**Benchtop vibratory finishing bowl**

**Who needs it**
- Small machine shops and jewellers deburr and polish small parts by hand. They want a machine that does a batch unattended.

**What it must do**
- Take at least 20 L of abrasive media and parts, 23 kg in all, with water and compound.
- Finish parts up to 65 mm long.
- Empty without tipping or scooping, into a 300 mm tall bin on the same bench.
- Hold the liquid for a batch, then drain it by gravity through 1/2 in hose.
- Let the user set the sideways motion of a full bowl from 0.6 to 1.3 mm.

**Size and mass**
- Within 600 x 600 mm in plan, with everything that sticks out except the mains cord.
- No taller than 900 mm.
- No more than 40 kg empty, so that two people can lift it.

**Duty and surroundings**
- Batches of up to 4 hours; 4,000 running hours before the drive needs work.
- Wet, gritty and splashed with mild compound.
- Stays upright on a level bench, also while it runs down.

**Supply and safety**
- A 115 V, 60 Hz, 15 A household socket (NEMA 5-15).
- Cuts out on earth leakage, and doesn't restart by itself after a power cut.
- No hand can reach a turning part without tools.

**Business**
- 500 machines a year.
- Parts and labour below $600 a machine.
- We are a small builder of workshop machines. No single tool may cost over $15,000, and one fitter assembles each machine with hand tools.

## Design

**What the load and the bin ask for**

I design for 26 kg of charge, a little over the brief's 23 kg. With about 30 kg of bowl, plate and motor, the shaking body weighs about 56 kg full.

The bin sets the layout. A chute whose lip clears 300 mm by some 45 mm puts the bowl's seat at about 430 mm above the bench, so there is a tall empty column under the bowl. A motor beside the bowl would waste it and, unless it stood at a corner, break the plan limit: 495 mm of bowl and 146 mm of motor make 641 mm. I hang the motor upright under the bowl instead. Motor, weights and guard take 281 mm below the plate, mostly inside a hollow base. There is no belt, and motor, plate and bowl shake as one body.

**Shaking it without killing the bearings**

The motor turns at 1,725 rpm, or 28.75 Hz. For 1.5 mm of orbit, 56 kg needs 84 kg mm of unbalance. Four half discs of 65 mm radius and 16 mm thickness give about 21 kg mm each, and each pulls with 0.021 x 180.6², or about 680 N.

All four on one shaft end would load the near bearing with at least 2.7 kN. A 6305 bearing, rated at about 22 kN, would then last some 1,550 h with a vibration factor of 1.5. With two at each end, the worst setting gives about 1.8 kN and 5,200 h. The motor is therefore bought with a double 5/8 in shaft and 6305 bearings.

The upper pair is keyed. The lower pair is clamped at any angle. Fanning the two lower weights apart reduces their force, and turning them together changes how the load rolls. As shipped, with 90° between them and their force 75° ahead of the upper pair's, the orbit is 57 / 56 = 1.0 mm.

**Floating the body on springs**

The springs must be soft against 28.75 Hz. Six coils of 3.5 mm wire, 31.8 mm outside with seven active turns, give 9.6 N/mm each. The full body sags 9.5 mm and bounces at 5.1 Hz; empty it bounces at 7.0 Hz, still a quarter of the running speed. Rubber blocks with the same sag at 15% strain would be about 63 mm tall and would take a set.

As it runs down, the body passes through resonance. If it then sways 3°, the springs put about 37 N m into the base. Three foot pads on a 211 mm radius let the empty machine resist about 57 N m. At that sway the highest spring is pulled, so rubber retainers grip the spring ends and steel keepers hook between the coils.

**A plate that joins everything**

One casting carries the motor's seat, six spring bosses, six bowl seats, four drive pegs and a dome over the upper weights. In steel it would be a weldment of some twenty pieces, which the labour budget won't bear. Sand cast in A356 it needs only a pattern and cores, and stays light. The foundry asks for 2° of draft, 1° on the dome; the seats are cored hollow. The seats for motor and bowl are turned; the pegs stay as cast.

The motor's upper end sits 6 mm deep in the plate. A 15 mm steel ring draws it up with four M8 hangers. At 8 N m each pulls with 8 / (0.2 x 0.008) = 5 kN. The 20 kN in all holds 3 kN by friction at 0.15, but with all four weights in line up to 2.7 kN crosses the motor's upper face. A tenth to spare on an assumed friction doesn't show that it holds: the preload, less the locknuts' drag, must be worked out.

**A bowl with a narrower neck than belly**

The neck is 352 mm inside and the belly 475 mm, so that the climbing load turns back. An injection moulding's core couldn't leave it, and a tool that size would pass $15,000. A lined steel bowl costs welding and lining on every machine. Rotomoulded HDPE with a 10 mm wall needs one simple mould and shrugs off the compound. Base and lid use the same process. It asks for rounded corners and even walls; accurate faces are cut afterwards.

HDPE creeps, so no joint that carries the drive's forces may rely on it to stay tight. The bowl cap is tightened on a 160 mm aluminium sleeve, metal to metal. Three rubber rings under the cap, squeezed from 30 to 23 mm in all, act as the spring that holds the bowl down; I estimate 2.6 kN when new and 1.6 kN after creep. Four rubber-capped pegs centre and drive the bowl.

**Emptying through grit**

A sliding gate would jam on media. I use a round chute, 46° down, shut by a polyurethane plug that a wing nut swells. The 76.2 mm bore passes a 65 mm part. The chute screws onto a flanged throat until metal meets metal, while an O-ring under the flange seals and holds the plastic wall. Both are turned stainless steel, which needs no tool of its own. Liquid leaves through a strainer with 2.5 mm holes, a bought elbow, 1/2 in hose and a valve.

**Keeping hands and water out**

The dome encloses the upper weights. The lower ones can be reached through the service opening in the base, so a spun steel cup is screwed over them. Spinning needs only a former. The switch and breaker sit in a moulded box behind a stainless panel, with the motor cord entering from below after a drip loop. The mains plug trips on earth leakage and must be reset by hand after a power cut.

**Order of assembly**

1. Snap the foot pads into the base. Screw the centre rod into the plate. Fit the weights to the motor, and draw it up to the plate with ring and hangers. Add the guard with its warning label, the pads and the peg caps.
2. Fit the retainers, springs and keepers, lower this unit through the deck and bolt it from below.
3. Fit the switch box, cord clips and panel.
4. Fit throat, chute, rim seal and drain to the bowl. Slip the aluminium sleeve over the centre rod and set the bowl over it onto the pegs; add seals and cap.
5. Add plug, lid, washers and knob.

**Check against the brief**

- Charge: met; about 25 L lies below the top of the post, and the springs are sized for 26 kg.
- Parts of 65 mm: met at the narrowest bore, 76.2 mm.
- Bin of 300 mm: the height is met, with the chute's lip 347 mm up empty and about 4 mm lower when full. The lip's lower edge ends some 15 mm past the line of the base's foot; with a chute 30 mm shorter it would end some 6 mm inside, and slow parts could miss a straight-sided bin. Whether they all fall in, and how cleanly the bowl empties, is to be tested.
- Holding and draining liquid: valve and 1/2 in hose provide for it, but the chute's mouth lies a few millimetres below the strainer, so a little liquid stays there until the plug is pulled; the drain must start lower. The plug's seal under vibration is to be tested.
- Motion of 0.6 to 1.3 mm: 1.5 mm at most by calculation, and about 0.5 mm with the lower pair fanned by 120° and its force 150° ahead of the upper pair's. To be tested.
- Plan: met, 546 x 531 mm with chute and valve.
- Height: met, 794 mm over the knob.
- Mass: met at a nominal 32 kg; the sum of the pieces may reach 35 kg.
- Batches of 4 hours: the motor is bought for continuous duty; its heat inside the base is to be tested.
- Drive life of 4,000 h: 5,200 h calculated at the worst setting. To be tested.
- Water, grit and compound: to be tested.
- Staying upright: 37 against 57 N m, but the 3° of sway is assumed and the springs' sideways push is left out. At 13 N/mm, some 340 mm up, 4.5 mm of it would take the rest. The run-down must be worked out, and the feet widened if it fails. To be tested.
- Supply: 6.5 A on a 15 A socket, met. Leakage and restart: met by the plug.
- Hands: met with the guard on.
- One fitter with hand tools: met, if the moulder welds the plug into the lid's vent.
- Cost and tool prices: not costed. Quotes for 500 a year and the labour must be held against $600 a machine and $15,000 a tool. Rotomoulding, the single casting and the direct drive serve them.

Some weak spots stay open. There is no travel stop, so a machine laid on its side hangs on its springs; stops must be added. The guard must come off to change a setting, and fanning the weights also shifts their lead by half the angle. Nothing stops the motor from running meanwhile, with the weights in reach: a label on the guard, in view of the service opening, only warns the user to pull the mains plug before its screws are undone. The manual must repeat it, and a switch that cuts the motor when the guard comes off must be added. A part-filled bowl shakes harder than a full one, and needs its own settings in the manual. The cap's hold on a crept bowl is only an estimate, to be measured before release.

design.py (build123d, millimetres) builds the pieces and their assembly, and ends with product, the parts list, where each made piece names the folder of its shop programs. Its other words: bodies: what moves as one, the first standing still; joins: how the copies of a body hold; joints: a tree, each at 0 in the pose drawn; after: joints that move first; holds_by: the pair that keeps a setting, or hand, or load; stops: copies that meet at the end of a range; springs: their two ends; cables: drawn only; order: each copy with the way it comes from, and how far; show: about six seconds of the product at work; comes_out: pulls right out; along: threaded on before the wire is fixed; tube: a soft hose that may be pinched shut; edge: stands at a table's edge; carries: the load of its use; yearly: how many are made in a year; spec: the ratings, loads, sizes and flows of such a product; turn: leaves its place by turning; drives: what moves each axis; tools: tool points with their payload; harnesses: wires and cables with their ends, holds and runs, cut to length. Part 1 of 3:

FILE: design.py
"""Benchtop vibratory finishing bowl, 0.75 cu ft (21 L), 1/2 hp."""

import functools
import math

from build123d import *


# Sections are lists of corners: (r, z), or (r, z, radius) where the corner is rounded.

# ---- Base
FOOT_W, FOOT_ARC, FOOT_T, FOOT_CIRCLE_R, FOOT_COUNT, FOOT_START = 20, 60, 3, 211, 3, 90
FOOT_STEM_ANGLES = (-FOOT_ARC / 2, 0, FOOT_ARC / 2)
FOOT_STEM_D, FOOT_BARB, FOOT_TIP_D, FOOT_TIP_H = 8, 0.8, 5, 5  # glue takes badly on polyethylene, so the pads snap in by stems
BASE_H, BASE_WALL, BASE_FOOT_R = 294, 8, 11
BASE_SECTION = [(0, 0), (238, 0, BASE_FOOT_R), (217, 94, 300), (184, BASE_H, 12), (0, BASE_H)]
DECK_OPENING_R = 128
FLOOR_OPENING_R = 194
SERVICE_W, SERVICE_H, SERVICE_CORNER_R, SERVICE_DEPTH = 184, 130, 25, 38  # the weights are set through it, with the machine upright and loaded
SERVICE_ANGLE, SERVICE_OUT, SERVICE_Z, SERVICE_LEAN = 137, 218, 105, 10  # in the back; it also lets cooling air in
DECK_Z = FOOT_T + BASE_H
NICHE_ANGLE, NICHE_OUT, NICHE_Z, NICHE_DRAFT = 62, 195, 125, 2  # flat for the switch panel, clear of the drain hose
NICHE_BELOW, NICHE_SLOPE, NICHE_R = 54, 35, 10  # its sloping sill
ROTO_EDGE_R, ROTO_INNER_R, ROTO_SKIN_R = 6, 2, 1.5

# ---- Suspension
SPRING_COUNT, SPRING_CIRCLE_R, SPRING_START = 6, 157, 30
SPRING_D, SPRING_WIRE, SPRING_COILS, SPRING_FREE, SPRING_FITTED = 31.8, 3.5, 7, 89, 84  # 9.6 N/mm each; loaded, the six give 13 N/mm sideways and bear 3.3 times their load
SPRING_END_GAP = 0.05
SPRING_PITCH = (SPRING_FITTED - 2 * (SPRING_WIRE + SPRING_END_GAP)) / SPRING_COILS
RETAINER_D, RETAINER_H, RETAINER_FLANGE_D, RETAINER_FLANGE_T = 25, 18, 32, 3
RETAINER_BORE, RETAINER_BEAD_D, RETAINER_BEAD_Z, RETAINER_TIP_D, RETAINER_SQUEEZE = 11.6, 28, 10, 23, 2  # the keeper squeezes its whole tip
KEEPER_D, KEEPER_T, KEEPER_BORE, KEEPER_TONGUE_W, KEEPER_REACH, KEEPER_CORNER_R = 23.5, 2.5, 8.4, 12, 17, 1.5  # the tongue spans the spring's wire
SLEEVE_D, SLEEVE_WALL, SLEEVE_L = 12, 1.5, RETAINER_H - RETAINER_SQUEEZE  # the bolts tighten on steel, not on rubber or polyethylene
SPRING_Z = DECK_Z + RETAINER_FLANGE_T

# ---- Vibrator-duty motor with a 5/8 in keyed shaft at both ends; z = 0 is its upper shoulder
MOTOR_D, MOTOR_L = 146, 215
MOTOR_RPM, MOTOR_WATTS, MOTOR_AMPS = 1725, 373, 6.5
MOTOR_SPIGOT_D, MOTOR_SPIGOT_H, MOTOR_HUB_D, MOTOR_HUB_H = 131.6, 8, 78, 6
SHIELD_H, MOTOR_WALL = 34, 5  # end shields
CORE_D, CORE_L, AIR_GAP, END_TURN_H = 76, 56, 0.4, 22  # rotor and stator
END_RING_H, VANE_COUNT, VANE_W, VANE_T, VANE_H = 7, 9, 14, 2.5, 24  # cast with the rotor's cage
BEARING_HUB_L = 24
VENT_DROP, VENT_H, VENT_W, VENT_START = 51, 7, 48, -135
LABEL_DROP, LABEL_H, LABEL_START, LABEL_ARC = 88, 55, -169, 55
CAPACITOR_ANGLE, CAPACITOR_DROP, CAPACITOR_W, CAPACITOR_L, CAPACITOR_OUT = -10, 160, 48, 84, 38
OUTLET_ANGLE, OUTLET_DROP, OUTLET_L = -122, 17, 18  # cord outlet
BOND_ANGLE, BOND_DROP, BOND_PAD_H, PLATE_BOND_ANGLE, PLATE_BOND_R = 80, 22, 2, 100, 108  # earth screws on motor and plate
SHAFT_D, JOURNAL_D, SHAFT_OUT, SHOULDER_OUT = 15.875, 25, 52, 2  # each end stands out from its seat as on a NEMA 56 frame
KEY_W, KEY_L = 4.76, 28.6  # 3/16 in square key
CLIP_GROOVE_D, CLIP_D, CLIP_T, CLIP_GROOVE_W = 12, 23, 1.3, 1.4  # DIN 6799
UPPER_SHOULDER = MOTOR_HUB_H + SHOULDER_OUT
LOWER_SHOULDER = -MOTOR_L - MOTOR_SPIGOT_H - MOTOR_HUB_H - SHOULDER_OUT
KEY_X = math.sqrt(SHAFT_D ** 2 - KEY_W ** 2) / 2  # the key lies half its height deep at its sides

# ---- Eccentric weights
WEIGHT_R, WEIGHT_T, WEIGHT_BORE, WEIGHT_CORNER_R, WEIGHT_ROOT_R, WEIGHT_CHAMFER = 65, 16, 15.9, 4, 7, 0.5  # two on each end, so that the bearings share the load
EAR_L, EAR_W, SLIT_W, CLAMP_X, CLAMP_SEAT_D, CLAMP_SEAT_H = 24, 48, 2, -15, 14, 1
RELIEF_X, RELIEF_D = 45, 9  # the slit runs on past the bore and ends in this hole
KEYWAY_W, KEYWAY_ROOM, KEY_ANGLE = KEY_W + 0.02, 0.1, 45
TICK_L, TICK_DEPTH, WEIGHT_SETTINGS = 6, 0.8, range(0, 181, 30)
LEAD_TICKS = (13.5, [KEY_ANGLE - lead for lead in WEIGHT_SETTINGS])  # radius and angles; read at the shaft's lower keyway
FAN_TICKS = (WEIGHT_R - 1, [fan - 90 for fan in WEIGHT_SETTINGS[1:-1]])  # they notch the rim, and are read from the side at the fan weight's edge
WEIGHT_LEAD, WEIGHT_FAN = 30, 90  # as it leaves the works: a full bowl orbits by 1.0 and rises by 1.3 at its wall

# ---- Bowl plate; z = 0 is its underside
PLATE_Z = SPRING_Z + SPRING_FITTED + RETAINER_FLANGE_T
PLATE_R, PLATE_RIM_T, PLATE_RING_R, PLATE_RING_T, PLATE_CHAMFER = 182, 10, 171, 15, 1
PLATE_WEB_R, PLATE_WEB_T = 117, 10
DOME_IN_R, DOME_R, DOME_IN_H, DOME_H, ROD_BOSS_R, ROD_BOSS_H = 68, 78, 50, 60, 18, 86
PEG_D, PEG_H, PEG_TIP_R, PEG_CIRCLE_R, PEG_COUNT, PEG_START = 20, 38, 2, 62, 4, 80  # on the dome; they centre and drive the bowl
PEG_CAP_T, PEG_CAP_L, PEG_CAP_SQUEEZE, GLUE_GAP = 3, 26, 0.4, 0.05
SKIRT_R, SKIRT_H, MOTOR_SEAT_D, MOTOR_SEAT_DROP, MOTOR_SEAT_LEAD = 81, 14, MOTOR_D + 0.2, 8, 1
CAST_DRAFT, DOME_DRAFT, CAST_FILLET, RIB_FILLET, SKIRT_BLEND_R = 2, 1, 3, 2.5, 4
LEAN, DOME_LEAN = (math.tan(math.radians(draft)) for draft in (CAST_DRAFT, DOME_DRAFT))
SEAT_IN_R, SEAT_OUT_R, SEAT_H, SEAT_ARC, SEAT_CORNER_R = 128, 166, 36, 35, 3
SEAT_WALL, SEAT_ROOF, SEAT_POCKET_R, SEAT_POCKET_DRAFT = 6, 7, 8, 5  # the seats are hollow from below
SHORT_SEAT_ARC = 21  # beside the chute and the drain
SEAT_ANGLES = [60, 180, 240, 300]
SHORT_SEAT_ANGLES = [a + (SEAT_ARC - SHORT_SEAT_ARC) / 2 for a in (0, 120)]
SEATS = [(SEAT_ARC, angle) for angle in SEAT_ANGLES] + [(SHORT_SEAT_ARC, angle) for angle in SHORT_SEAT_ANGLES]
PAD_T, PAD_INSET = 6, 1
SPRING_BOSS_D, SPRING_BOSS_H, BOSS_RECESS_D, BOSS_RECESS_H = 29, 30, 21, 3
LOW_BOSS_ANGLE, LOW_BOSS_H = 330, 22  # under the bowl's chute
SPRING_BOSSES = [(angle, LOW_BOSS_H if angle == LOW_BOSS_ANGLE else SPRING_BOSS_H) for angle in range(SPRING_START, 360, 360 // SPRING_COUNT)]
CHANNEL_FROM, CHANNEL_W, CHANNEL_Z = 104, 32, 11  # under the drain's elbow
PLATE_RIB_T, PLATE_RIB_H, PLATE_RIB_ANGLES = 8, 20, [7, 60, 180, 240]  # from the dome to four of the seats
MOTOR_Z = PLATE_Z - MOTOR_SEAT_DROP

# ---- Motor ring and hangers
HANGER_D, HANGER_COUNT, HANGER_CIRCLE_R, HANGER_START = 8, 4, 98, 35
HANGER_L, HANGER_LOW_THREAD_L, HANGER_TOP_THREAD_L, HANGER_BOSS_D, HANGER_BOSS_H = 290, 25, 42, 20, 22  # screwed through the plate and locked
RING_OUT_R, RING_IN_R, RING_LUG_D, RING_BLEND_R, RING_T = 92, 66.1, 28, 6, 15  # 120 MPa with 5 kN (8 N m) on each hanger
RING_Z = MOTOR_Z - MOTOR_L - RING_T

# ---- Guard round the lower pair of weights; z = 0 is its floor
GUARD_R, GUARD_H, GUARD_T, GUARD_DRAFT, GUARD_DRAIN_D = 71, 42, 1.5, 2, 6
GUARD_FLANGE_R, GUARD_FLOOR_BEND_R, GUARD_FLANGE_BEND_R, GUARD_TAP_DEPTH = 88, 10, 3, 10
GUARD_LABEL_W, GUARD_LABEL_H, GUARD_LABEL_T, GUARD_LABEL_Z, GUARD_LABEL_ANGLE = 67.4, 24, 0.3, 11, 155  # 70 along its curve; seen through the service opening, beside a hanger
GUARD_SCREWS = (82, HANGER_COUNT, HANGER_START + 180 / HANGER_COUNT)  # radius, count and start: midway between the hangers
GUARD_SECTION = [(GUARD_DRAIN_D / 2, 0), (GUARD_R, 0, GUARD_FLOOR_BEND_R),
                 (GUARD_R + GUARD_H * math.tan(math.radians(GUARD_DRAFT)), GUARD_H, GUARD_FLANGE_BEND_R + GUARD_T), (GUARD_FLANGE_R, GUARD_H)]

# ---- Bowl; z = 0 is its seat, and the chute points along its +x
BOWL_Z = PLATE_Z + SEAT_H + PAD_T
BOWL_R, BOWL_H, NECK_R, BOWL_WALL = 247.5, 263, 186, 10
BOWL_TURN = -20
POST_H, POST_HOLE_D = 181, 32  # its foot is a cone that reaches out to the pads
SOCKET_H, SOCKET_TOP_R = 64, 5  # for the plate's pegs
TRIM_H = 30  # the moulding's cap above the rim, which is cut off
BOWL_SECTION = [(0, POST_H - BOWL_WALL), (34, POST_H - BOWL_WALL, 6), (50, 50, 60), (116, 0, 30), (176, 0, 85), (229, 40, 60),
                (BOWL_R, 88, 170), (BOWL_R, 167, 150), (228, 214, 60), (NECK_R, 247, 22),
                (NECK_R, BOWL_H + TRIM_H, 14), (0, BOWL_H + TRIM_H)]
RIM_SEAL_R, RIM_SEAL_CORD, RIM_GROOVE_W, RIM_GROOVE_DEPTH = NECK_R - BOWL_WALL / 2, 6.4, 5, 4.8  # 1/4 in cord; the lid shuts on it with some 120 N
SEAM_Z, SEAM_W, SEAM_OUT = 131, 3, 0.5  # the mould's parting line

# ---- Chute and plug; z = 0 is the face of the bowl's boss
CHUTE_R, CHUTE_Z, CHUTE_DIP = 211, 22, 46
CHUTE_D, CHUTE_L, CHUTE_BORE, CHUTE_CHAMFER, CHUTE_LEAD = 88.9, 102, 80.4, 0.5, 1.5  # 3 in pipe; its lip ends past the base's foot, over the bin
THROAT_D, THROAT_PITCH, THROAT_BORE, THROAT_OUT, THROAT_THREAD_L = 82, 1.5, 76.2, 14, 16  # M82 x 1.5
CHUTE_STOP_T, CHUTE_RELIEF_D, CHUTE_RELIEF_W = 3, 82.5, 3  # a collar in the chute, which is tightened on the throat's end
CHUTE_THREAD_L, PLUG_STOP = THROAT_OUT - CHUTE_RELIEF_W, THROAT_OUT + CHUTE_STOP_T
THROAT_FLANGE_D, THROAT_FLANGE_T, THROAT_SLOT_W, THROAT_SLOT_DEPTH = 94, 4, 10, 2  # a flat bar in the slots holds it while the chute is turned
CHUTE_SEAL_CORD, CHUTE_SEAL_FITTED = 5, 3.8  # the O-ring holds the wall with 0.8 kN, 1 MPa under the chute's end
CHUTE_HOLE_D, CHUTE_SEAT_D, CHUTE_SEAT_T, CHUTE_SEAT_L = THROAT_D + 0.3, THROAT_FLANGE_D + 1, 8.5, 32  # the wall is faced from inside
THROAT_IN = CHUTE_SEAT_T + CHUTE_SEAL_FITTED + THROAT_FLANGE_T
BOSS_BELOW, BOSS_ABOVE, BOSS_HALF_ANGLE, BOSS_CONE_L, BOSS_BLEND_R = 59, 50, 20, 225, 8
PLUG_D, PLUG_BORE, PLUG_L, PLUG_SQUEEZE, PLUG_CHAMFER = 75.5, 7.9, 29, 1, 2  # 50 Shore A
PLUG_LIP_D, PLUG_LIP_T, PLUG_LIP_L, PLUG_LIP_BACK, PLUG_GROOVE_W = 76.8, 2, 6, 7, 2.5
INNER_DISC_D, OUTER_DISC_D, PLUG_DISC_T = 72, 79.6, 3  # the outer one stops on the chute's collar
PLUG_SPACER_D, PLUG_SPACER_BORE, PLUG_SPACER_L, PLUG_SPACER_CHAMFER = 16, 8.3, 62, 0.5
PLUG_BOLT_D, PLUG_BOLT_L, PLUG_THREAD_L, PLUG_NECK_L, PLUG_SQUARE = 8, 110, 22, 5, 8.8

# ---- Drain, G3/8 with a 1/2 in hose and a shut-off valve; z = 0 is the bowl's seat
DRAIN_ANGLE, DRAIN_R, DRAIN_HOLE_D = 126, 138, 17
DRAIN_THREAD_D, DRAIN_PITCH, DRAIN_THREAD_L, DRAIN_BORE = 16.66, 1.337, 12, 11.5
STRAINER_D, STRAINER_T, STRAINER_HOLE_D, STRAINER_HOLE_R = 30, 3, 2.5, 4.2
DRAIN_GASKET_D, DRAIN_GASKET_T, DRAIN_GASKET_FITTED = 26, 2, 1.6  # one under the strainer's head, one on the face of the elbow's port
STRAINER_HOLES, STRAINER_RUN_OUT, STRAINER_SLOT = 6, 4, 1.5  # a screwdriver tightens it while the elbow is held
STRAINER_SEAT_D, DRAIN_FLOOR_T = STRAINER_D + 1, BOWL_WALL - STRAINER_T - DRAIN_GASKET_FITTED
ELBOW_D, ELBOW_H, ELBOW_PORT_L, BARB_DROP, BARB_D, BARB_BORE, BARB_FROM = 25, 25, 12.5, 17, 12.7, 9.5, 42
HOSE_D, HOSE_BEND_R, HOSE_OUT, HOSE_DROP, HOSE_CLAMP_W = 17.5, 55, 80, 170, 8
BARB_L, BARB_PITCH, BARB_BITE, BARB_STEP = 24, 6, 0.4, 0.3
VALVE_D, VALVE_L, VALVE_BALL_D, VALVE_STEM_D, VALVE_NECK_D, VALVE_NECK_H, VALVE_PLAY = 26, 36, 18, 7, 15, 17, 0.04
VALVE_LEVER_L, VALVE_LEVER_W, VALVE_LEVER_H, VALVE_OPEN = 46, 6, 11, 90

# ---- Centre rod and bowl cap, M12
ROD_D, ROD_PITCH, ROD_L, ROD_IN, ROD_LOW_THREAD_L, ROD_TOP_THREAD_L = 12, 1.75, 320, 24, 35, 125
ROD_Z = PLATE_Z + ROD_BOSS_H - ROD_IN
ROD_CORE_D, ROD_TAP_DEPTH, ROD_DRILL_DEPTH = 10.2, 27, 30  # blind, so that nothing drips on the motor
CAP_SEAL_D, CAP_SEAL_BORE, CAP_SEAL_T, CAP_SEAL_COUNT = 62, 30.5, 10, 3  # 70 Shore A; they slide on the post sleeve
CAP_STACK_H = 23  # so squeezed, the seals press with 2.6 kN on a new bowl, and with 1.6 kN once bowl and rubber have crept
CAP_Z, LID_PULL = POST_H + CAP_STACK_H, 8  # the knob can draw the lid's hub this far down, at 55 N/mm, before the cap saves it from overstrain; drawn unbent
POST_SLEEVE_D, POST_SLEEVE_WALL, POST_SLEEVE_L = 30, 4, BOWL_Z + CAP_Z - PLATE_Z - ROD_BOSS_H
CAP_D, CAP_T, CAP_HUB_D, CAP_FLATS, CAP_FLATS_H, CAP_CHAMFER = 64, 12, 30, 24, 18, 1
CAP_RELIEF_D, CAP_RELIEF_H = 13, 17

# ---- Lid; z = 0 is the bowl's rim
LID_Z = BOWL_Z + BOWL_H
LID_H, LID_EDGE_H, LID_CROWN_H, LID_HUB_R, LID_HUB_LEAN, LID_BLEND_R = 47, 19, 25, 32, 2, 2
LID_RIM_R = 2  # the powder fills no sharp edge
LID_WALL, LID_HOLE_R, LID_RUN_OUT = 4, 7, 22  # two skins, which keep the noise in
LID_SPIGOT_R, LID_SPIGOT_H = NECK_R - BOWL_WALL - 2, 12
DISH_IN_R, DISH_OUT_R, DISH_H = LID_HOLE_R + 1, LID_SPIGOT_R - 1, 5  # the lower skin
CAP_H = BOWL_H - LID_SPIGOT_H + DISH_H - LID_PULL - CAP_Z
DISH_SLOPE = math.degrees(math.atan2(DISH_H, DISH_OUT_R - DISH_IN_R))
LID_SECTION = [(DISH_IN_R, DISH_H - LID_SPIGOT_H, LID_RIM_R), (DISH_OUT_R, -LID_SPIGOT_H, ROTO_EDGE_R), (LID_SPIGOT_R, 0),
               (NECK_R, 0, LID_RIM_R), (NECK_R - 0.5, LID_EDGE_H, 8), (LID_HUB_R, LID_CROWN_H, LID_BLEND_R),
               (LID_HUB_R - LID_HUB_LEAN, LID_H, 5), (LID_HOLE_R, LID_H, LID_RIM_R)]
LID_RIB_COUNT, LID_RIB_START, LID_RIB_L, LID_RIB_W, LID_RIB_DRAFT, LID_RIB_EDGE_R = 5, -90, 179, 24, 4, 3
LID_RIB_Z, LID_RIB_SLOPE = 50, 9.4  # its crest's height on the axis, and its fall
LID_VENT_R, LID_VENT_D, VENT_PLUG_D, VENT_PLUG_T = 70, 10, 19, 2  # the mould's vent, in the lower skin
LID_WASHER_D, LID_WASHER_H, LID_WASHER_EDGE_R = 39, 8, 3.5
LID_WASHER_BORE, LID_WASHER_T, LID_WASHER_FITTED = ROD_D + 0.2, 7, 6  # under the steel washer

# ---- Knob
KNOB_HUB_D, KNOB_HUB_H, KNOB_BLEND_R, KNOB_TURN = 26, 22, 2, -27
KNOB_ARM_Z, KNOB_ARM_RISE, KNOB_ARM_L, KNOB_ARM_D, KNOB_NECK_D, KNOB_BALL_D = 8, 32, 56, 11.5, 7.5, 17.5

# ---- Switch panel and box; z = 0 is the base's flat, y is up
PANEL_W, PANEL_H, PANEL_T, PANEL_SCREW_X, PANEL_SCREW_Y = 124, 80, 2, 110, 44
PANEL_CORNER_R, PANEL_PLAY, PANEL_GASKET_T, PANEL_GASKET_HOLE_D = 8, 0.3, 3, 7.6
PANEL_GAP, PANEL_SPACER_D = 2, 8  # spacers on each screw set the squeeze of the two gaskets
WINDOW_W, WINDOW_H, WINDOW_R = 88, 62, 12
BOX_W, BOX_H, BOX_DEPTH, BOX_T, BOX_CORNER_R, BOX_FLOOR_R, BOX_DRAFT = 96, 72, 58, 2.5, 10, 5, 1.5
SWITCH_AT, SWITCH_W, SWITCH_H, SWITCH_DEPTH, SWITCH_TAB_X, SWITCH_TAB_Y = (-28, 0), 22, 30, 18, 11, 14
ROCKER_W, ROCKER_R, ROCKER_H, ROCKER_PIN_D, ROCKER_PIN_L, ROCKER_PLAY, ROCKER_THROW = 18, 12.5, 6, 3, 21, 0.2, 24
BREAKER_AT, BREAKER_NECK_D, BREAKER_DEPTH, BREAKER_TAB_X = (2, 20), 10, 22, 10
INLET_AT, EARTH_AT = (28, 6), (0, -6)
BOX_GLAND_X, BOX_GLAND_Z = 22, -36  # in its underside
TAB_W, TAB_T, TAB_L = 6.3, 0.8, 8
GLAND_D, GLAND_H, GLAND_THREAD_L = 16, 25, 8

# ---- Cords
CORD_D, CORD_KIND, STRIP_IN = 8, "3x1.5 flex cable", 14
CORD_LOOP = [[-96, -112, 372], [-128, -120, 345], [-160, -104, 316], [-169, -78, 304]]  # slack round the front left spring, 14 clear of it
CORD_DIP = [-97, 56, 293]  # through the deck
DRIP_LOOP = [[-18, 156, 250], [-9, 163, 150], [-9, 163, 70], [21, 152, 30]]  # down beside the switch box and up into it
DECK_CLIPS, UNDER_CLIP = [(-161, -48, 153), (-135, -5, -32)], (-63, 119, -48)  # x, y and turn
CORD_CLIP_W, CORD_CLIP_T, CORD_CLIP_REACH = 12, 1.2, 11
MAINS_PLUG_AT, MAINS_PLUG_TURN = (125, 380), 90
MAINS_PLUG_L, MAINS_PLUG_W, MAINS_PLUG_H, MAINS_PLUG_NECK_L = 80, 42, 36, 16

# ---- Fasteners: clearance holes; across flats; washers (bore, outside, thickness); locknuts (hexagon, overall); cap screws (head, key)
CLEAR = {4: 4.5, 8: 9, 12: 12.5, 16: 16.5}
FLATS = {4: 7, 8: 13, 10: 14, 12: 18, 16: 22}
WASHER = {4: (4.3, 9, 0.8), 8: (8.4, 16, 1.6), 12: (13, 24, 2.5)}
WIDE_WASHER, LOCK_WASHER, TOOTHED_WASHER = (8.4, 24, 2), (8.4, 13, 0.8), (4.3, 8, 0.5)
LOCKNUT = {4: (3.2, 5), 8: (6.8, 9.2)}
CAP_HEAD = {4: (7, 3), 8: (13, 6)}
M8_PITCH, M4_PITCH, M4_CORE_D, M4_NUT_H, LUG_T, THREAD_MOUTH, STUD_CHAMFER = 1.25, 0.7, 3.3, 3.2, 0.8, 0.5, 1
KNOB_Z = LID_Z + LID_H + LID_WASHER_FITTED + WASHER[12][2]

ON = (Align.CENTER, Align.CENTER, Align.MIN)
UNDER = (Align.CENTER, Align.CENTER, Align.MAX)
FLIP, ALONG_X = Rot(180, 0, 0), Rot(0, 90, 0)
EAR_IN_WEIGHT = Pos(CLAMP_X, EAR_W / 2, WEIGHT_T / 2) * Rot(-90, 0, 0)
CLIPS_ON_SHAFT = [Pos(0, 0, LOWER_SHOULDER - 2 * WEIGHT_T) * FLIP, Pos(0, 0, UPPER_SHOULDER + 2 * WEIGHT_T)]
CHUTE_IN_BOWL = Pos(CHUTE_R, 0, CHUTE_Z) * Rot(0, 90 + CHUTE_DIP, 0)
DRAIN_IN_BOWL = Rot(0, 0, DRAIN_ANGLE) * Pos(DRAIN_R, 0, 0)
VENT_IN_LID = Pos(DISH_IN_R, 0, DISH_H - LID_SPIGOT_H) * Rot(0, DISH_SLOPE, 0) * Pos(LID_VENT_R - DISH_IN_R, 0, 0)
SERVICE_IN_BASE = Rot(0, 0, SERVICE_ANGLE + 90) * Pos(0, -SERVICE_OUT, SERVICE_Z) * Rot(90 - SERVICE_LEAN, 0, 0)
PANEL_IN_BASE = Rot(0, 0, NICHE_ANGLE + 90) * Pos(0, -NICHE_OUT, NICHE_Z) * Rot(90 - NICHE_DRAFT, 0, 0)
GLAND_IN_BOX = Pos(BOX_GLAND_X, -BOX_H / 2, 0) * Rot(90 + BOX_DRAFT, 0, 0) * Pos(0, BOX_GLAND_Z, 0)
CHANNEL_IN_PLATE = Rot(0, 0, BOWL_TURN + DRAIN_ANGLE) * Pos(CHANNEL_FROM, 0, CHANNEL_Z)
CLIPS_IN_BASE = [*[Pos(x, y, BASE_H) * Rot(0, 0, turn) for x, y, turn in DECK_CLIPS],
                 Pos(*UNDER_CLIP[:2], BASE_H - BASE_WALL) * Rot(0, 0, UNDER_CLIP[2]) * FLIP]


# ---- Shapes that several pieces use

def radial(angle, r, z):
    """A place at radius r whose z points away from the centre line, and whose y points up."""
    return Rot(0, 0, angle + 90) * Pos(0, -r, z) * Rot(90, 0, 0)


def outline(corners):
    with BuildSketch() as sketch:
        Polygon(*[corner[:2] for corner in corners], align=None)
        for x, y, *radius in corners:
            if any(radius):
                fillet(sketch.vertices().sort_by_distance((x, y, 0))[0], radius[0])
    return sketch.sketch


def both_sides(half):
    return half + [(-x, *rest) for x, *rest in reversed(half)]


def inset(corners, wall):
    """The section one wall further in; its corners run anticlockwise."""
    inner = []
    for before, (r, z, *radius), after in zip(corners[-1:] + corners, corners, corners[1:] + corners[:1]):
        come, go = Vector(r - before[0], z - before[1]).normalized(), Vector(after[0] - r, after[1] - z).normalized()
        shift = Vector(-come.Y - go.Y, come.X + go.X) * (wall / (1 + come.dot(go)))
        rounded = sum(radius) - wall * math.copysign(1, come.cross(go).Z)
        inner.append((r + shift.X, z + shift.Y, max(rounded, ROTO_SKIN_R)) if r else (0, z + shift.Y))
    return inner


def turned(corners, wall=0):
    """A section revolved about z; with wall, the room inside it."""
    with BuildPart() as part:
        with BuildSketch(Plane.XZ):
            add(outline(inset(corners, wall) if wall else corners))
        revolve(axis=Axis.Z)
    return part.part


def ring(bore, outside, thickness):
    with BuildPart() as part:
        with BuildSketch():
            Circle(outside / 2)
            Circle(bore / 2, mode=Mode.SUBTRACT)
        extrude(amount=thickness)
    return part.part


def cord_ring(r, cord):
    with BuildPart() as part:
        Torus(r, cord / 2)
    return part.part


def seat_outline(arc, inset=0, corner=SEAT_CORNER_R):
    """A bowl seat in plan, about +x."""
    half_width = PLATE_R * math.tan(math.radians(arc / 2))
    apex = inset / math.sin(math.radians(arc / 2))
    with BuildSketch() as sketch:
        Circle(SEAT_OUT_R - inset)
        Circle(SEAT_IN_R + inset, mode=Mode.SUBTRACT)
        Polygon((-apex, 0), (-apex - PLATE_R, half_width), (-apex - PLATE_R, -half_width), align=None, mode=Mode.INTERSECT)
        fillet(sketch.vertices(), corner)
    return sketch.sketch.rotate(Axis.Z, 180)


# ---- Base and suspension

@functools.cache
def base_body(wall=0):
    """The base as its mould shapes it; with wall, the room inside."""
    slope = math.radians(NICHE_SLOPE)
    sill = -NICHE_BELOW - wall * math.tan(math.pi / 4 - slope / 2)
    niche = outline([(BASE_H, -wall), (sill, -wall, NICHE_R + wall), (sill - 60 * math.tan(slope), 60 - wall), (BASE_H, 60 - wall)])
    with BuildPart() as part:
        add(turned(BASE_SECTION, wall))
        extrude(PANEL_IN_BASE * (Plane.YZ * niche), amount=BASE_H, both=True, mode=Mode.SUBTRACT)
        if not wall:
            fillet(part.edges(Select.NEW), ROTO_EDGE_R)
    return part.part


def make_base():
    with BuildPart() as part:
        add(base_body())
        add(base_body(BASE_WALL), mode=Mode.SUBTRACT)
        Cylinder(FLOOR_OPENING_R, 3 * BASE_WALL, mode=Mode.SUBTRACT)
        for angle in FOOT_STEM_ANGLES:
            with PolarLocations(FOOT_CIRCLE_R, FOOT_COUNT, FOOT_START + angle):
                Hole(FOOT_STEM_D / 2, 2 * BASE_WALL)
        with Locations((0, 0, BASE_H)):
            Hole(DECK_OPENING_R, 2 * BASE_WALL)
            with PolarLocations(SPRING_CIRCLE_R, SPRING_COUNT, SPRING_START):
                Hole(CLEAR[SLEEVE_D] / 2, 2 * BASE_WALL)
        with Locations(*CLIPS_IN_BASE), Locations((-CORD_CLIP_REACH, 0)):
            Hole(CLEAR[4] / 2, 2 * BASE_WALL)
        with BuildSketch(Plane(PANEL_IN_BASE)):  # window and screw holes of the switch panel
            RectangleRounded(WINDOW_W, WINDOW_H, WINDOW_R)
            with GridLocations(PANEL_SCREW_X, PANEL_SCREW_Y, 2, 2):
                Circle(CLEAR[4] / 2)
        extrude(amount=2 * BASE_WALL, both=True, mode=Mode.SUBTRACT)
        with BuildSketch(Plane(SERVICE_IN_BASE)):  # service opening
            RectangleRounded(SERVICE_W, SERVICE_H, SERVICE_CORNER_R)
        extrude(amount=-SERVICE_DEPTH, mode=Mode.SUBTRACT)
    return part.part


def make_base_pad():
    """A curved strip along the base's foot; its middle stem stands on the origin."""
    r, neck = FOOT_STEM_D / 2, FOOT_T + BASE_WALL
    stem = turned([(0, 0), (r, 0), (r, neck), (r + FOOT_BARB, neck), (FOOT_TIP_D / 2, neck + FOOT_TIP_H), (0, neck + FOOT_TIP_H)])
    with BuildPart() as part:
        with BuildSketch():
            with BuildLine(mode=Mode.PRIVATE):
                spine = CenterArc((-FOOT_CIRCLE_R, 0), FOOT_CIRCLE_R, -FOOT_ARC / 2, FOOT_ARC)
            SlotArc(spine, FOOT_W)
        extrude(amount=FOOT_T)
        with Locations(*[spine @ (0.5 + angle / FOOT_ARC) for angle in FOOT_STEM_ANGLES]):
            add(stem)
    return part.part


def make_spring():
    """A right-hand coil with one closed, ground turn at each end; its turns are drawn, since the keepers' tongues lie between them."""
    r, closed_turn = (SPRING_D - SPRING_WIRE) / 2, SPRING_WIRE + SPRING_END_GAP
    with BuildPart() as part:
        with BuildLine() as path:
            Helix(closed_turn, closed_turn, r)
            Helix(SPRING_PITCH, SPRING_COILS * SPRING_PITCH, r, center=(0, 0, closed_turn))
            Helix(closed_turn, closed_turn, r, center=(0, 0, SPRING_FITTED - closed_turn))
        with BuildSketch(Plane.XZ), Locations((r, 0)):
            Circle(SPRING_WIRE / 2)
        sweep(path=path.wire(), is_frenet=True)
        split(bisect_by=Plane.XY)
        split(bisect_by=Plane.XY.offset(SPRING_FITTED), keep=Keep.BOTTOM)
    return part.part


def make_spring_retainer():
    """A rubber plug that seats the spring and grips its end coils from inside."""
    bore, r, flange = RETAINER_BORE / 2, RETAINER_D / 2, RETAINER_FLANGE_D / 2
    return turned([(bore, 0), (flange, 0), (flange, RETAINER_FLANGE_T), (r, RETAINER_FLANGE_T), (r, RETAINER_BEAD_Z - 1),
                   (RETAINER_BEAD_D / 2, RETAINER_BEAD_Z), (RETAINER_TIP_D / 2, RETAINER_H, 1), (bore, RETAINER_H)])


def make_spring_keeper():
    """Bolted on the retainer, with its tongue between two coils: it runs clear of both, and hooks the wire when the spring is pulled or pried."""
    with BuildPart() as part:
        with BuildSketch() as plan:
            Circle(KEEPER_D / 2)
            Rectangle(KEEPER_REACH, KEEPER_TONGUE_W, align=(Align.MAX, Align.CENTER))
            fillet(plan.vertices().filter_by_position(Axis.X, -KEEPER_REACH, 0), KEEPER_CORNER_R)
            Circle(KEEPER_BORE / 2, mode=Mode.SUBTRACT)
        extrude(amount=KEEPER_T)
    return part.part


def make_plate_sleeve():
    return ring(SLEEVE_D - 2 * SLEEVE_WALL, SLEEVE_D, SLEEVE_L)


def make_deck_sleeve():
    return ring(SLEEVE_D - 2 * SLEEVE_WALL, SLEEVE_D, SLEEVE_L + BASE_WALL)


# ---- Plate and drive

def peg(length, skin=0):
    """A drive peg below its tip, which lies on z = 0; with skin, so much larger all round."""
    r = PEG_D / 2 + skin
    return turned([(0, -length), (r + LEAN * length, -length), (r - LEAN * skin, skin, PEG_TIP_R + skin), (0, skin)])


def plate_body(stock=0):
    """The plate without its hollows and holes; with stock on the faces that are machined, its pattern."""
    under, skirt, top, rib_lean = -stock, -SKIRT_H - stock, ROD_BOSS_H + stock, LEAN * PLATE_RIB_H / 2
    rib = outline(both_sides([(PLATE_RIB_T / 2 + rib_lean, 1), (PLATE_RIB_T / 2 - rib_lean, PLATE_RIB_H, 2)]))
    with BuildPart() as bosses:
        for arc, angle in SEATS:
            extrude(Pos(0, 0, PLATE_WEB_T) * Rot(0, 0, angle) * seat_outline(arc), amount=SEAT_H + stock - PLATE_WEB_T, taper=CAST_DRAFT)
        for d, h, circle in (*[(SPRING_BOSS_D, h, (SPRING_CIRCLE_R, 1, angle)) for angle, h in SPRING_BOSSES],
                             (HANGER_BOSS_D, HANGER_BOSS_H, (HANGER_CIRCLE_R, HANGER_COUNT, HANGER_START))):
            with PolarLocations(*circle):
                Cone(d / 2 + LEAN * h, d / 2 - LEAN * stock, h + stock, rotation=(0, 0, 180), align=ON)
        with Locations((0, 0, DOME_H + PEG_H)), PolarLocations(PEG_CIRCLE_R, PEG_COUNT, PEG_START):
            add(peg(PEG_H + DOME_H - DOME_IN_H), rotation=(0, 0, 180))
    with BuildPart() as ribs:
        for angle in PLATE_RIB_ANGLES:
            extrude(Rot(0, 0, angle) * (Plane.YZ.offset(DOME_R - 4) * rib), amount=SEAT_IN_R - DOME_R + 8)
    with BuildPart() as part:
        add(turned([(0, skirt), (SKIRT_R - LEAN * stock, skirt), (SKIRT_R + LEAN * (SKIRT_H - stock), under, SKIRT_BLEND_R),
                    (PLATE_R + LEAN * stock, under), (PLATE_R - LEAN * PLATE_RIM_T, PLATE_RIM_T, 2), (PLATE_RING_R, PLATE_RING_T, 6),
                    (PLATE_WEB_R + PLATE_RING_T - PLATE_WEB_T, PLATE_RING_T, 4), (PLATE_WEB_R, PLATE_WEB_T, 5),
                    (DOME_R + DOME_LEAN * (DOME_H - PLATE_WEB_T), PLATE_WEB_T, 4), (DOME_R, DOME_H, 10),
                    (ROD_BOSS_R + LEAN * (ROD_BOSS_H - DOME_H), DOME_H, 5), (ROD_BOSS_R - LEAN * stock, top), (0, top)]), rotation=(0, 0, 105))
        add(bosses.part)
        fillet(part.edges(Select.NEW), CAST_FILLET)
        add(ribs.part)
        fillet(part.edges(Select.NEW), RIB_FILLET)
    return part.part


def dome_room(stock=0):
    """The upper weights turn in it; they are keyed, and need no setting."""
    skirt = -SKIRT_H - stock
    return turned([(0, skirt), (DOME_IN_R + DOME_LEAN * (DOME_IN_H - skirt), skirt), (DOME_IN_R, DOME_IN_H, 5), (0, DOME_IN_H)])


@functools.cache
def seat_pocket(arc):
    with BuildPart() as part:
        extrude(Pos(0, 0, -SEAT_ROOF) * seat_outline(arc, SEAT_WALL, SEAT_POCKET_R), amount=SEAT_H, taper=SEAT_POCKET_DRAFT)
        fillet(part.faces().sort_by(Axis.Z)[-1].edges(), CAST_FILLET)
    return part.part


def make_bowl_plate():
    with BuildPart() as part:
        add(plate_body())
        chamfer(part.edges().filter_by(GeomType.CIRCLE).sort_by(SortBy.RADIUS)[-1], PLATE_CHAMFER)
        add(dome_room(), mode=Mode.SUBTRACT)
        add([Rot(0, 0, angle) * seat_pocket(arc) for arc, angle in SEATS], mode=Mode.SUBTRACT)
        with Locations((0, 0, -SKIRT_H)):  # seat for the motor's end shield
            Hole(MOTOR_SEAT_D / 2, SKIRT_H - MOTOR_SEAT_DROP)
            Cone(MOTOR_SEAT_D / 2 + MOTOR_SEAT_LEAD, MOTOR_SEAT_D / 2, MOTOR_SEAT_LEAD, align=ON, mode=Mode.SUBTRACT)
        with Locations((0, 0, ROD_BOSS_H)):
            CounterSinkHole(ROD_D / 2, ROD_D / 2 + THREAD_MOUTH, ROD_TAP_DEPTH, 90)
            Hole(ROD_CORE_D / 2, ROD_DRILL_DEPTH)
        with Locations(*[Rot(0, 0, angle) * Pos(SPRING_CIRCLE_R, 0, h) for angle, h in SPRING_BOSSES]):
            CounterBoreHole(CLEAR[8] / 2, BOSS_RECESS_D / 2, BOSS_RECESS_H, SPRING_BOSS_H)
        with PolarLocations(HANGER_CIRCLE_R, HANGER_COUNT, HANGER_START), Locations(FLIP):  # M8
            CounterSinkHole(HANGER_D / 2, HANGER_D / 2 + THREAD_MOUTH, HANGER_BOSS_H, 90)
        with Locations(CHANNEL_IN_PLATE):
            Box(PLATE_R, CHANNEL_W, PLATE_RING_T, align=(Align.MIN, Align.CENTER, Align.MIN), mode=Mode.SUBTRACT)
        with PolarLocations(PLATE_BOND_R, 1, PLATE_BOND_ANGLE):  # M4 for the earth lead
            Hole(2, PLATE_WEB_T)
    return part.part


def make_peg_cap():
    """A rubber thimble that takes up the scatter of casting and moulding, so that the peg can't fret the bowl."""
    with BuildPart() as part:
        add(peg(PEG_CAP_L, PEG_CAP_T))
        add(peg(PEG_CAP_L, GLUE_GAP), mode=Mode.SUBTRACT)
    return part.part


def pad(arc):
    with BuildPart() as part:
        extrude(Pos(-SEAT_IN_R, 0, 0) * seat_outline(arc, PAD_INSET), amount=PAD_T)
    return part.part


def make_plate_pad():
    return pad(SEAT_ARC)


def make_short_plate_pad():
    return pad(SHORT_SEAT_ARC)


def make_motor_case():
    r, bore, hub, spigot = MOTOR_D / 2, JOURNAL_D / 2 + 0.03, MOTOR_HUB_D / 2, MOTOR_SPIGOT_D / 2
    low, shell, gap = -MOTOR_L - MOTOR_SPIGOT_H, MOTOR_D / 2 - MOTOR_WALL, CORE_D / 2 + AIR_GAP
    stack, nose = (CORE_L - MOTOR_L) / 2, MOTOR_HUB_H - BEARING_HUB_L
    upper_room = [(gap, stack), (gap + 4, stack), (gap + 4, stack + END_TURN_H, 8), (shell - 6, stack + END_TURN_H, 8), (shell - 6, stack),
                  (shell, stack), (shell, -MOTOR_WALL), (hub, -MOTOR_WALL), (hub, nose), (0, nose)]
    lower_room = [(x, -MOTOR_L - z, *radius) for x, z, *radius in reversed(upper_room)]
    with BuildPart() as vents:
        for z in (-VENT_DROP, VENT_DROP - MOTOR_L):
            with BuildSketch(*[Plane(radial(VENT_START + 120 * k, r, z)) for k in range(3)]):
                SlotOverall(VENT_W, VENT_H)
            extrude(amount=-12)
    with BuildPart() as part:
        add(turned([(bore, MOTOR_HUB_H), (hub, MOTOR_HUB_H, 3), (hub, 0), (r, 0, 1), (r, -MOTOR_L, 2), (spigot, -MOTOR_L),
                    (spigot, low, 2), (hub, low), (hub, low - MOTOR_HUB_H, 3), (bore, low - MOTOR_HUB_H)]))
        add(turned(lower_room + upper_room), mode=Mode.SUBTRACT)
        with Locations((0, 0, -SHIELD_H), (0, 0, SHIELD_H - MOTOR_L)):  # seams of the end shields
            add(ring(MOTOR_D - 1.6, MOTOR_D + 2, 1), mode=Mode.SUBTRACT)
        add(vents.part, mode=Mode.SUBTRACT)
        with BuildSketch(Plane.XZ.rotated((0, 0, LABEL_START))):  # rating plate
            with Locations((r, -LABEL_DROP - LABEL_H / 2)):
                Rectangle(1.6, LABEL_H)
        revolve(axis=Axis.Z, revolution_arc=LABEL_ARC)
        with BuildPart(mode=Mode.PRIVATE) as cover:  # over the run capacitor
            Box(CAPACITOR_W, CAPACITOR_L, 2 * CAPACITOR_OUT)
            fillet(cover.edges(), 16)
            split(bisect_by=Plane.XY.offset(0.5 - MOTOR_WALL))
        add(radial(CAPACITOR_ANGLE, r, -CAPACITOR_DROP) * cover.part)
        with BuildSketch(Plane(radial(OUTLET_ANGLE, r, -OUTLET_DROP))):  # cord outlet with its strain relief
            RegularPolygon(9.5, 6, major_radius=False)
        extrude(amount=5, both=True)
        with Locations(radial(OUTLET_ANGLE, r, -OUTLET_DROP)):
            Cone(8.5, 6.5, OUTLET_L, align=ON)
        with Locations(radial(BOND_ANGLE, r + BOND_PAD_H, -BOND_DROP)):  # earth pad
            Cylinder(6, 2 * BOND_PAD_H, align=UNDER)
            Hole(2, 2 * MOTOR_WALL)
    return part.part


def make_motor_shaft():
    top, bottom = SHAFT_OUT, -MOTOR_L - SHAFT_OUT
    with BuildPart() as part:
        with Locations((0, 0, bottom)):
            Cylinder(SHAFT_D / 2, top - bottom, align=ON)
        chamfer(part.edges().filter_by(GeomType.CIRCLE), 0.8)
        with Locations((0, 0, LOWER_SHOULDER)):
            Cylinder(JOURNAL_D / 2, UPPER_SHOULDER - LOWER_SHOULDER, align=ON)
        with Locations((0, 0, -MOTOR_L / 2)):  # cage rotor; the vanes on its end rings blow over the windings
            Cylinder(CORE_D / 2, CORE_L)
            Cylinder(CORE_D / 2 - 2, CORE_L + 2 * END_RING_H)
            with PolarLocations((CORE_D - VANE_W) / 2 - 3, VANE_COUNT):
                Box(VANE_W, VANE_T, CORE_L + 2 * (END_RING_H + VANE_H))
        with Locations((KEY_X, 0, UPPER_SHOULDER)):  # keyed shaft 5/8 in
            Box(KEY_W, KEY_W, KEY_L + 0.1, align=ON, mode=Mode.SUBTRACT)
        with Locations((KEY_X, 0, bottom)):  # the empty lower keyway is the mark for the ticks
            Box(KEY_W, KEY_W, LOWER_SHOULDER - bottom, align=ON, mode=Mode.SUBTRACT)
        with Locations(*CLIPS_ON_SHAFT):
            add(ring(CLIP_GROOVE_D, JOURNAL_D, CLIP_GROOVE_W), mode=Mode.SUBTRACT)
    return part.part


def weight_outline():
    with BuildSketch() as plan:
        Circle(WEIGHT_R)
        split(bisect_by=Plane.YZ)
        Rectangle(EAR_L, EAR_W, align=(Align.MAX, Align.CENTER))
        fillet(plan.vertices().group_by(Axis.X)[0], WEIGHT_CORNER_R)
        tip, *roots, other_tip = plan.vertices().filter_by_position(Axis.X, -1, 1).sort_by(Axis.Y)
        fillet(roots, WEIGHT_ROOT_R)
        fillet([tip, other_tip], WEIGHT_CORNER_R)
    return plan.sketch


@functools.cache
def weight():
    """A slit half disc whose halves hinge at its rim: M8 through one ear, tapped in the other. 12 N m on the screw holds 20 N m on the shaft."""
    with BuildPart() as part:
        extrude(weight_outline(), amount=WEIGHT_T)
        Hole(WEIGHT_BORE / 2)
        chamfer(part.edges(Select.LAST).filter_by(GeomType.CIRCLE), WEIGHT_CHAMFER)
        with Locations(EAR_IN_WEIGHT):
            CounterBoreHole(CLEAR[8] / 2, CLAMP_SEAT_D / 2, CLAMP_SEAT_H, EAR_W / 2)
            Hole(4)
        with Locations((RELIEF_X, 0)):
            Hole(RELIEF_D / 2)
            Box(RELIEF_X + EAR_L, SLIT_W, WEIGHT_T, align=(Align.MAX, Align.CENTER, Align.MIN), mode=Mode.SUBTRACT)
    return part.part


def ticks(r, angles):
    """Engraved strokes that rise from z = 0."""
    with BuildPart() as part:
        with BuildSketch(), Locations(*[Rot(0, 0, angle) * Pos(r, 0, 0) for angle in angles]):
            SlotCenterToCenter(TICK_L, 2 * TICK_DEPTH)
        extrude(amount=0.9 * TICK_DEPTH, taper=45)
    return part.part


def make_upper_weight():
    with BuildPart() as part:
        add(weight())
        with PolarLocations(KEY_X + KEYWAY_ROOM, 1, KEY_ANGLE):  # keyed hub 5/8 in
            Box(KEY_W, KEYWAY_W, WEIGHT_T, align=ON, mode=Mode.SUBTRACT)
    return part.part


def make_fan_weight():
    """It sets the amplitude: in line with the lower weight it doubles that unbalance, and fanned half a turn away it cancels it."""
    with BuildPart() as part:
        add(weight())
    return part.part


def make_lower_weight():
    """Its lead over the upper pair sets how the load rolls and feeds."""
    with BuildPart() as part:
        add(weight())
        add(ticks(*LEAD_TICKS), mode=Mode.SUBTRACT)
        add(Pos(0, 0, WEIGHT_T) * FLIP * ticks(*FAN_TICKS), mode=Mode.SUBTRACT)
    return part.part


def ring_outline():
    with BuildSketch() as plan:
        Circle(RING_OUT_R)
        with PolarLocations(0, HANGER_COUNT // 2, HANGER_START, 180):
            SlotCenterToCenter(2 * HANGER_CIRCLE_R, RING_LUG_D)
        fillet([v for v in plan.vertices() if abs(math.hypot(v.X, v.Y) - RING_OUT_R) < 0.01 and abs(v.Y) > 1], RING_BLEND_R)
        Circle(RING_IN_R, mode=Mode.SUBTRACT)
    return plan.sketch


def make_motor_ring():
    with BuildPart() as part:
        extrude(ring_outline(), amount=RING_T)
        with PolarLocations(HANGER_CIRCLE_R, HANGER_COUNT, HANGER_START):
            Hole(CLEAR[8] / 2)
        with PolarLocations(*GUARD_SCREWS), Locations(FLIP):  # M4 for the guard
            CounterSinkHole(2, 2 + THREAD_MOUTH, GUARD_TAP_DEPTH, 90)
            Hole(M4_CORE_D / 2)
    return part.part


def make_weight_guard():
    """A spun cup under the motor ring: no finger reaches the weights, and one that slips stays inside. It comes out by the service opening."""
    drain, floor, flange, rim = (corner[0] for corner in GUARD_SECTION)
    out = GUARD_T * math.tan(math.radians(45 - GUARD_DRAFT / 2))
    with BuildPart() as part:
        add(turned([*GUARD_SECTION, (rim, GUARD_H - GUARD_T), (flange + out, GUARD_H - GUARD_T, GUARD_FLANGE_BEND_R),
                    (floor + out, -GUARD_T, GUARD_FLOOR_BEND_R + GUARD_T), (drain, -GUARD_T)]))
        with PolarLocations(*GUARD_SCREWS):
            Hole(CLEAR[4] / 2)
    return part.part


def make_guard_label():
    """It warns to pull the mains plug before the guard's screws are undone; it is stuck on the guard's leaning wall."""
    lean, r, top = math.tan(math.radians(GUARD_DRAFT)), GUARD_R + GUARD_T + GLUE_GAP, GUARD_LABEL_Z + GUARD_LABEL_H
    low, high = r + lean * GUARD_LABEL_Z, r + lean * top
    with BuildPart() as part:
        add(turned([(low, GUARD_LABEL_Z), (low + GUARD_LABEL_T, GUARD_LABEL_Z), (high + GUARD_LABEL_T, top), (high, top)]), rotation=(0, 0, 180))
        Box(2 * GUARD_R, GUARD_LABEL_W, 2 * GUARD_H, align=(Align.MIN, Align.CENTER, Align.CENTER), mode=Mode.INTERSECT)
    return part.part


def stud(d, length):
    with BuildPart() as part:
        Cylinder(d / 2, length, align=ON)
        chamfer(part.edges().filter_by(GeomType.CIRCLE), STUD_CHAMFER)
    return part.part


def make_hanger():
    return stud(HANGER_D, HANGER_L)


def make_centre_rod():
    return stud(ROD_D, ROD_L)

# ---- Bowl, chute and drain

def chute_boss(wall=0):
    """A leaning cone: its underside runs along the chute, and its upper side rises into the bowl's flank."""
    half = math.radians(BOSS_HALF_ANGLE)
    apex = Pos(BOSS_BELOW, 0, (BOSS_BELOW + BOSS_ABOVE) / math.tan(2 * half)) * Rot(0, BOSS_HALF_ANGLE, 0)
    length = BOSS_CONE_L - wall / math.sin(half)
    with BuildPart() as part:
        with Locations(apex * Pos(0, 0, -BOSS_CONE_L)):
            Cone(length * math.tan(half), 0, length, align=ON)
        split(bisect_by=Plane.XY.offset(-wall), keep=Keep.BOTTOM)
        fillet(part.faces().filter_by(Plane.XY)[0].edges(), ROTO_INNER_R if wall else ROTO_EDGE_R)
    return CHUTE_IN_BOWL * part.part


def peg_socket(wall=0):
    """The mould's pin for one socket in the foot of the post; with wall, the hump over it."""
    foot = PEG_D / 2 + PEG_CAP_T - PEG_CAP_SQUEEZE + LEAN * (PLATE_Z + DOME_H + PEG_H - BOWL_Z)
    return turned([(0, 0), (foot, 0), (foot - LEAN * SOCKET_H, SOCKET_H, SOCKET_TOP_R), (0, SOCKET_H)], -wall)


@functools.cache
def bowl_body(wall=0):
    """The bowl as its mould shapes it; with wall, the room inside."""
    with BuildPart() as part:
        add(turned(BOWL_SECTION, wall), rotation=(0, 0, 110))
        add(chute_boss(wall))
        fillet(part.edges(Select.NEW), BOSS_BLEND_R + wall)
        with PolarLocations(PEG_CIRCLE_R, PEG_COUNT, PEG_START - BOWL_TURN):
            add(peg_socket(wall), rotation=(0, 0, 180), mode=Mode.SUBTRACT)
        fillet(part.edges(Select.NEW), ROTO_INNER_R if wall else ROTO_EDGE_R)
        if not wall:
            add(turned([(BOWL_R - SEAM_OUT, SEAM_Z - SEAM_W), (BOWL_R + SEAM_OUT, SEAM_Z), (BOWL_R - SEAM_OUT, SEAM_Z + SEAM_W)]))
    return part.part


def make_bowl():
    with BuildPart() as part:
        add(bowl_body())
        add(bowl_body(BOWL_WALL), mode=Mode.SUBTRACT)
        split(bisect_by=Plane.XY.offset(BOWL_H), keep=Keep.BOTTOM)
        with Locations((0, 0, BOWL_H - RIM_GROOVE_DEPTH)):  # groove of the rim seal
            add(ring(2 * RIM_SEAL_R - RIM_GROOVE_W, 2 * RIM_SEAL_R + RIM_GROOVE_W, RIM_GROOVE_DEPTH), mode=Mode.SUBTRACT)
        Hole(POST_HOLE_D / 2)
        with Locations(CHUTE_IN_BOWL):
            Hole(CHUTE_HOLE_D / 2, BOWL_WALL + 1)
            with Locations((0, 0, -CHUTE_SEAT_T)):
                Cylinder(CHUTE_SEAT_D / 2, CHUTE_SEAT_L, align=UNDER, mode=Mode.SUBTRACT)
        with Locations(DRAIN_IN_BOWL * Pos(0, 0, BOWL_WALL)):  # the strainer lies flush with the floor
            Hole(DRAIN_HOLE_D / 2, BOWL_WALL + 1)
            Hole(STRAINER_SEAT_D / 2, BOWL_WALL - DRAIN_FLOOR_T)
    return part.part


def make_rim_seal():
    """Soft sponge, pinched in the rim's groove: it follows a warped lid, keeps the slurry in and stops the lid chattering."""
    return cord_ring(RIM_SEAL_R, RIM_SEAL_CORD)


def make_chute():
    """It is the throat's nut. A strap wrench draws its collar onto the throat's end with 40 N m, metal to metal, so it stays tight however the bowl creeps."""
    r, bore, major, edge = CHUTE_D / 2, CHUTE_BORE / 2, THROAT_D / 2, CHUTE_CHAMFER
    collar, relief = THROAT_BORE / 2, CHUTE_RELIEF_D / 2
    with BuildPart() as part:
        add(turned([(major, 0), (r - edge, 0), (r, edge), (r, CHUTE_L - edge), (r - edge, CHUTE_L), (bore + CHUTE_LEAD, CHUTE_L),
                    (bore, CHUTE_L - CHUTE_LEAD), (bore, PLUG_STOP), (collar + edge, PLUG_STOP), (collar, PLUG_STOP - CHUTE_LEAD),
                    (collar, THROAT_OUT), (relief, THROAT_OUT), (relief, CHUTE_THREAD_L), (major, CHUTE_THREAD_L)]))
    return part.part


def make_chute_throat():
    """A flanged bush that goes through the wall from inside; the plug seals in its bore."""
    r, bore, flange, edge, under = THROAT_D / 2, THROAT_BORE / 2, THROAT_FLANGE_D / 2, CHUTE_CHAMFER, THROAT_FLANGE_T - THROAT_IN
    with BuildPart() as part:
        add(turned([(bore, CHUTE_LEAD - THROAT_IN), (bore + CHUTE_LEAD, -THROAT_IN), (flange - edge, -THROAT_IN), (flange, edge - THROAT_IN),
                    (flange, under), (r, under), (r, THROAT_OUT - STUD_CHAMFER), (r - STUD_CHAMFER, THROAT_OUT),
                    (bore, THROAT_OUT)]))
        with Locations((0, 0, -THROAT_IN)):
            Box(THROAT_FLANGE_D + 2, THROAT_SLOT_W, THROAT_SLOT_DEPTH, align=ON, mode=Mode.SUBTRACT)
    return part.part


def make_chute_seal():
    return cord_ring((THROAT_D + CHUTE_SEAL_CORD) / 2, CHUTE_SEAL_CORD)


def make_chute_plug():
    """Slack, only its thin lip drags in the throat, with some 10 N; the wing nut swells its body against the bore."""
    r, bore, lip, tip = PLUG_D / 2, PLUG_BORE / 2, PLUG_LIP_D / 2, PLUG_L - PLUG_LIP_BACK
    root, core = tip - PLUG_LIP_L, r - PLUG_LIP_T - PLUG_GROOVE_W
    with BuildPart() as part:
        add(turned([(bore, 0), (r - PLUG_CHAMFER, 0), (r, PLUG_CHAMFER), (r, root), (lip, tip), (lip - PLUG_LIP_T, tip),
                    (r - PLUG_LIP_T, root, 1), (core, root, 1), (core, PLUG_L), (bore, PLUG_L)]))
    return part.part
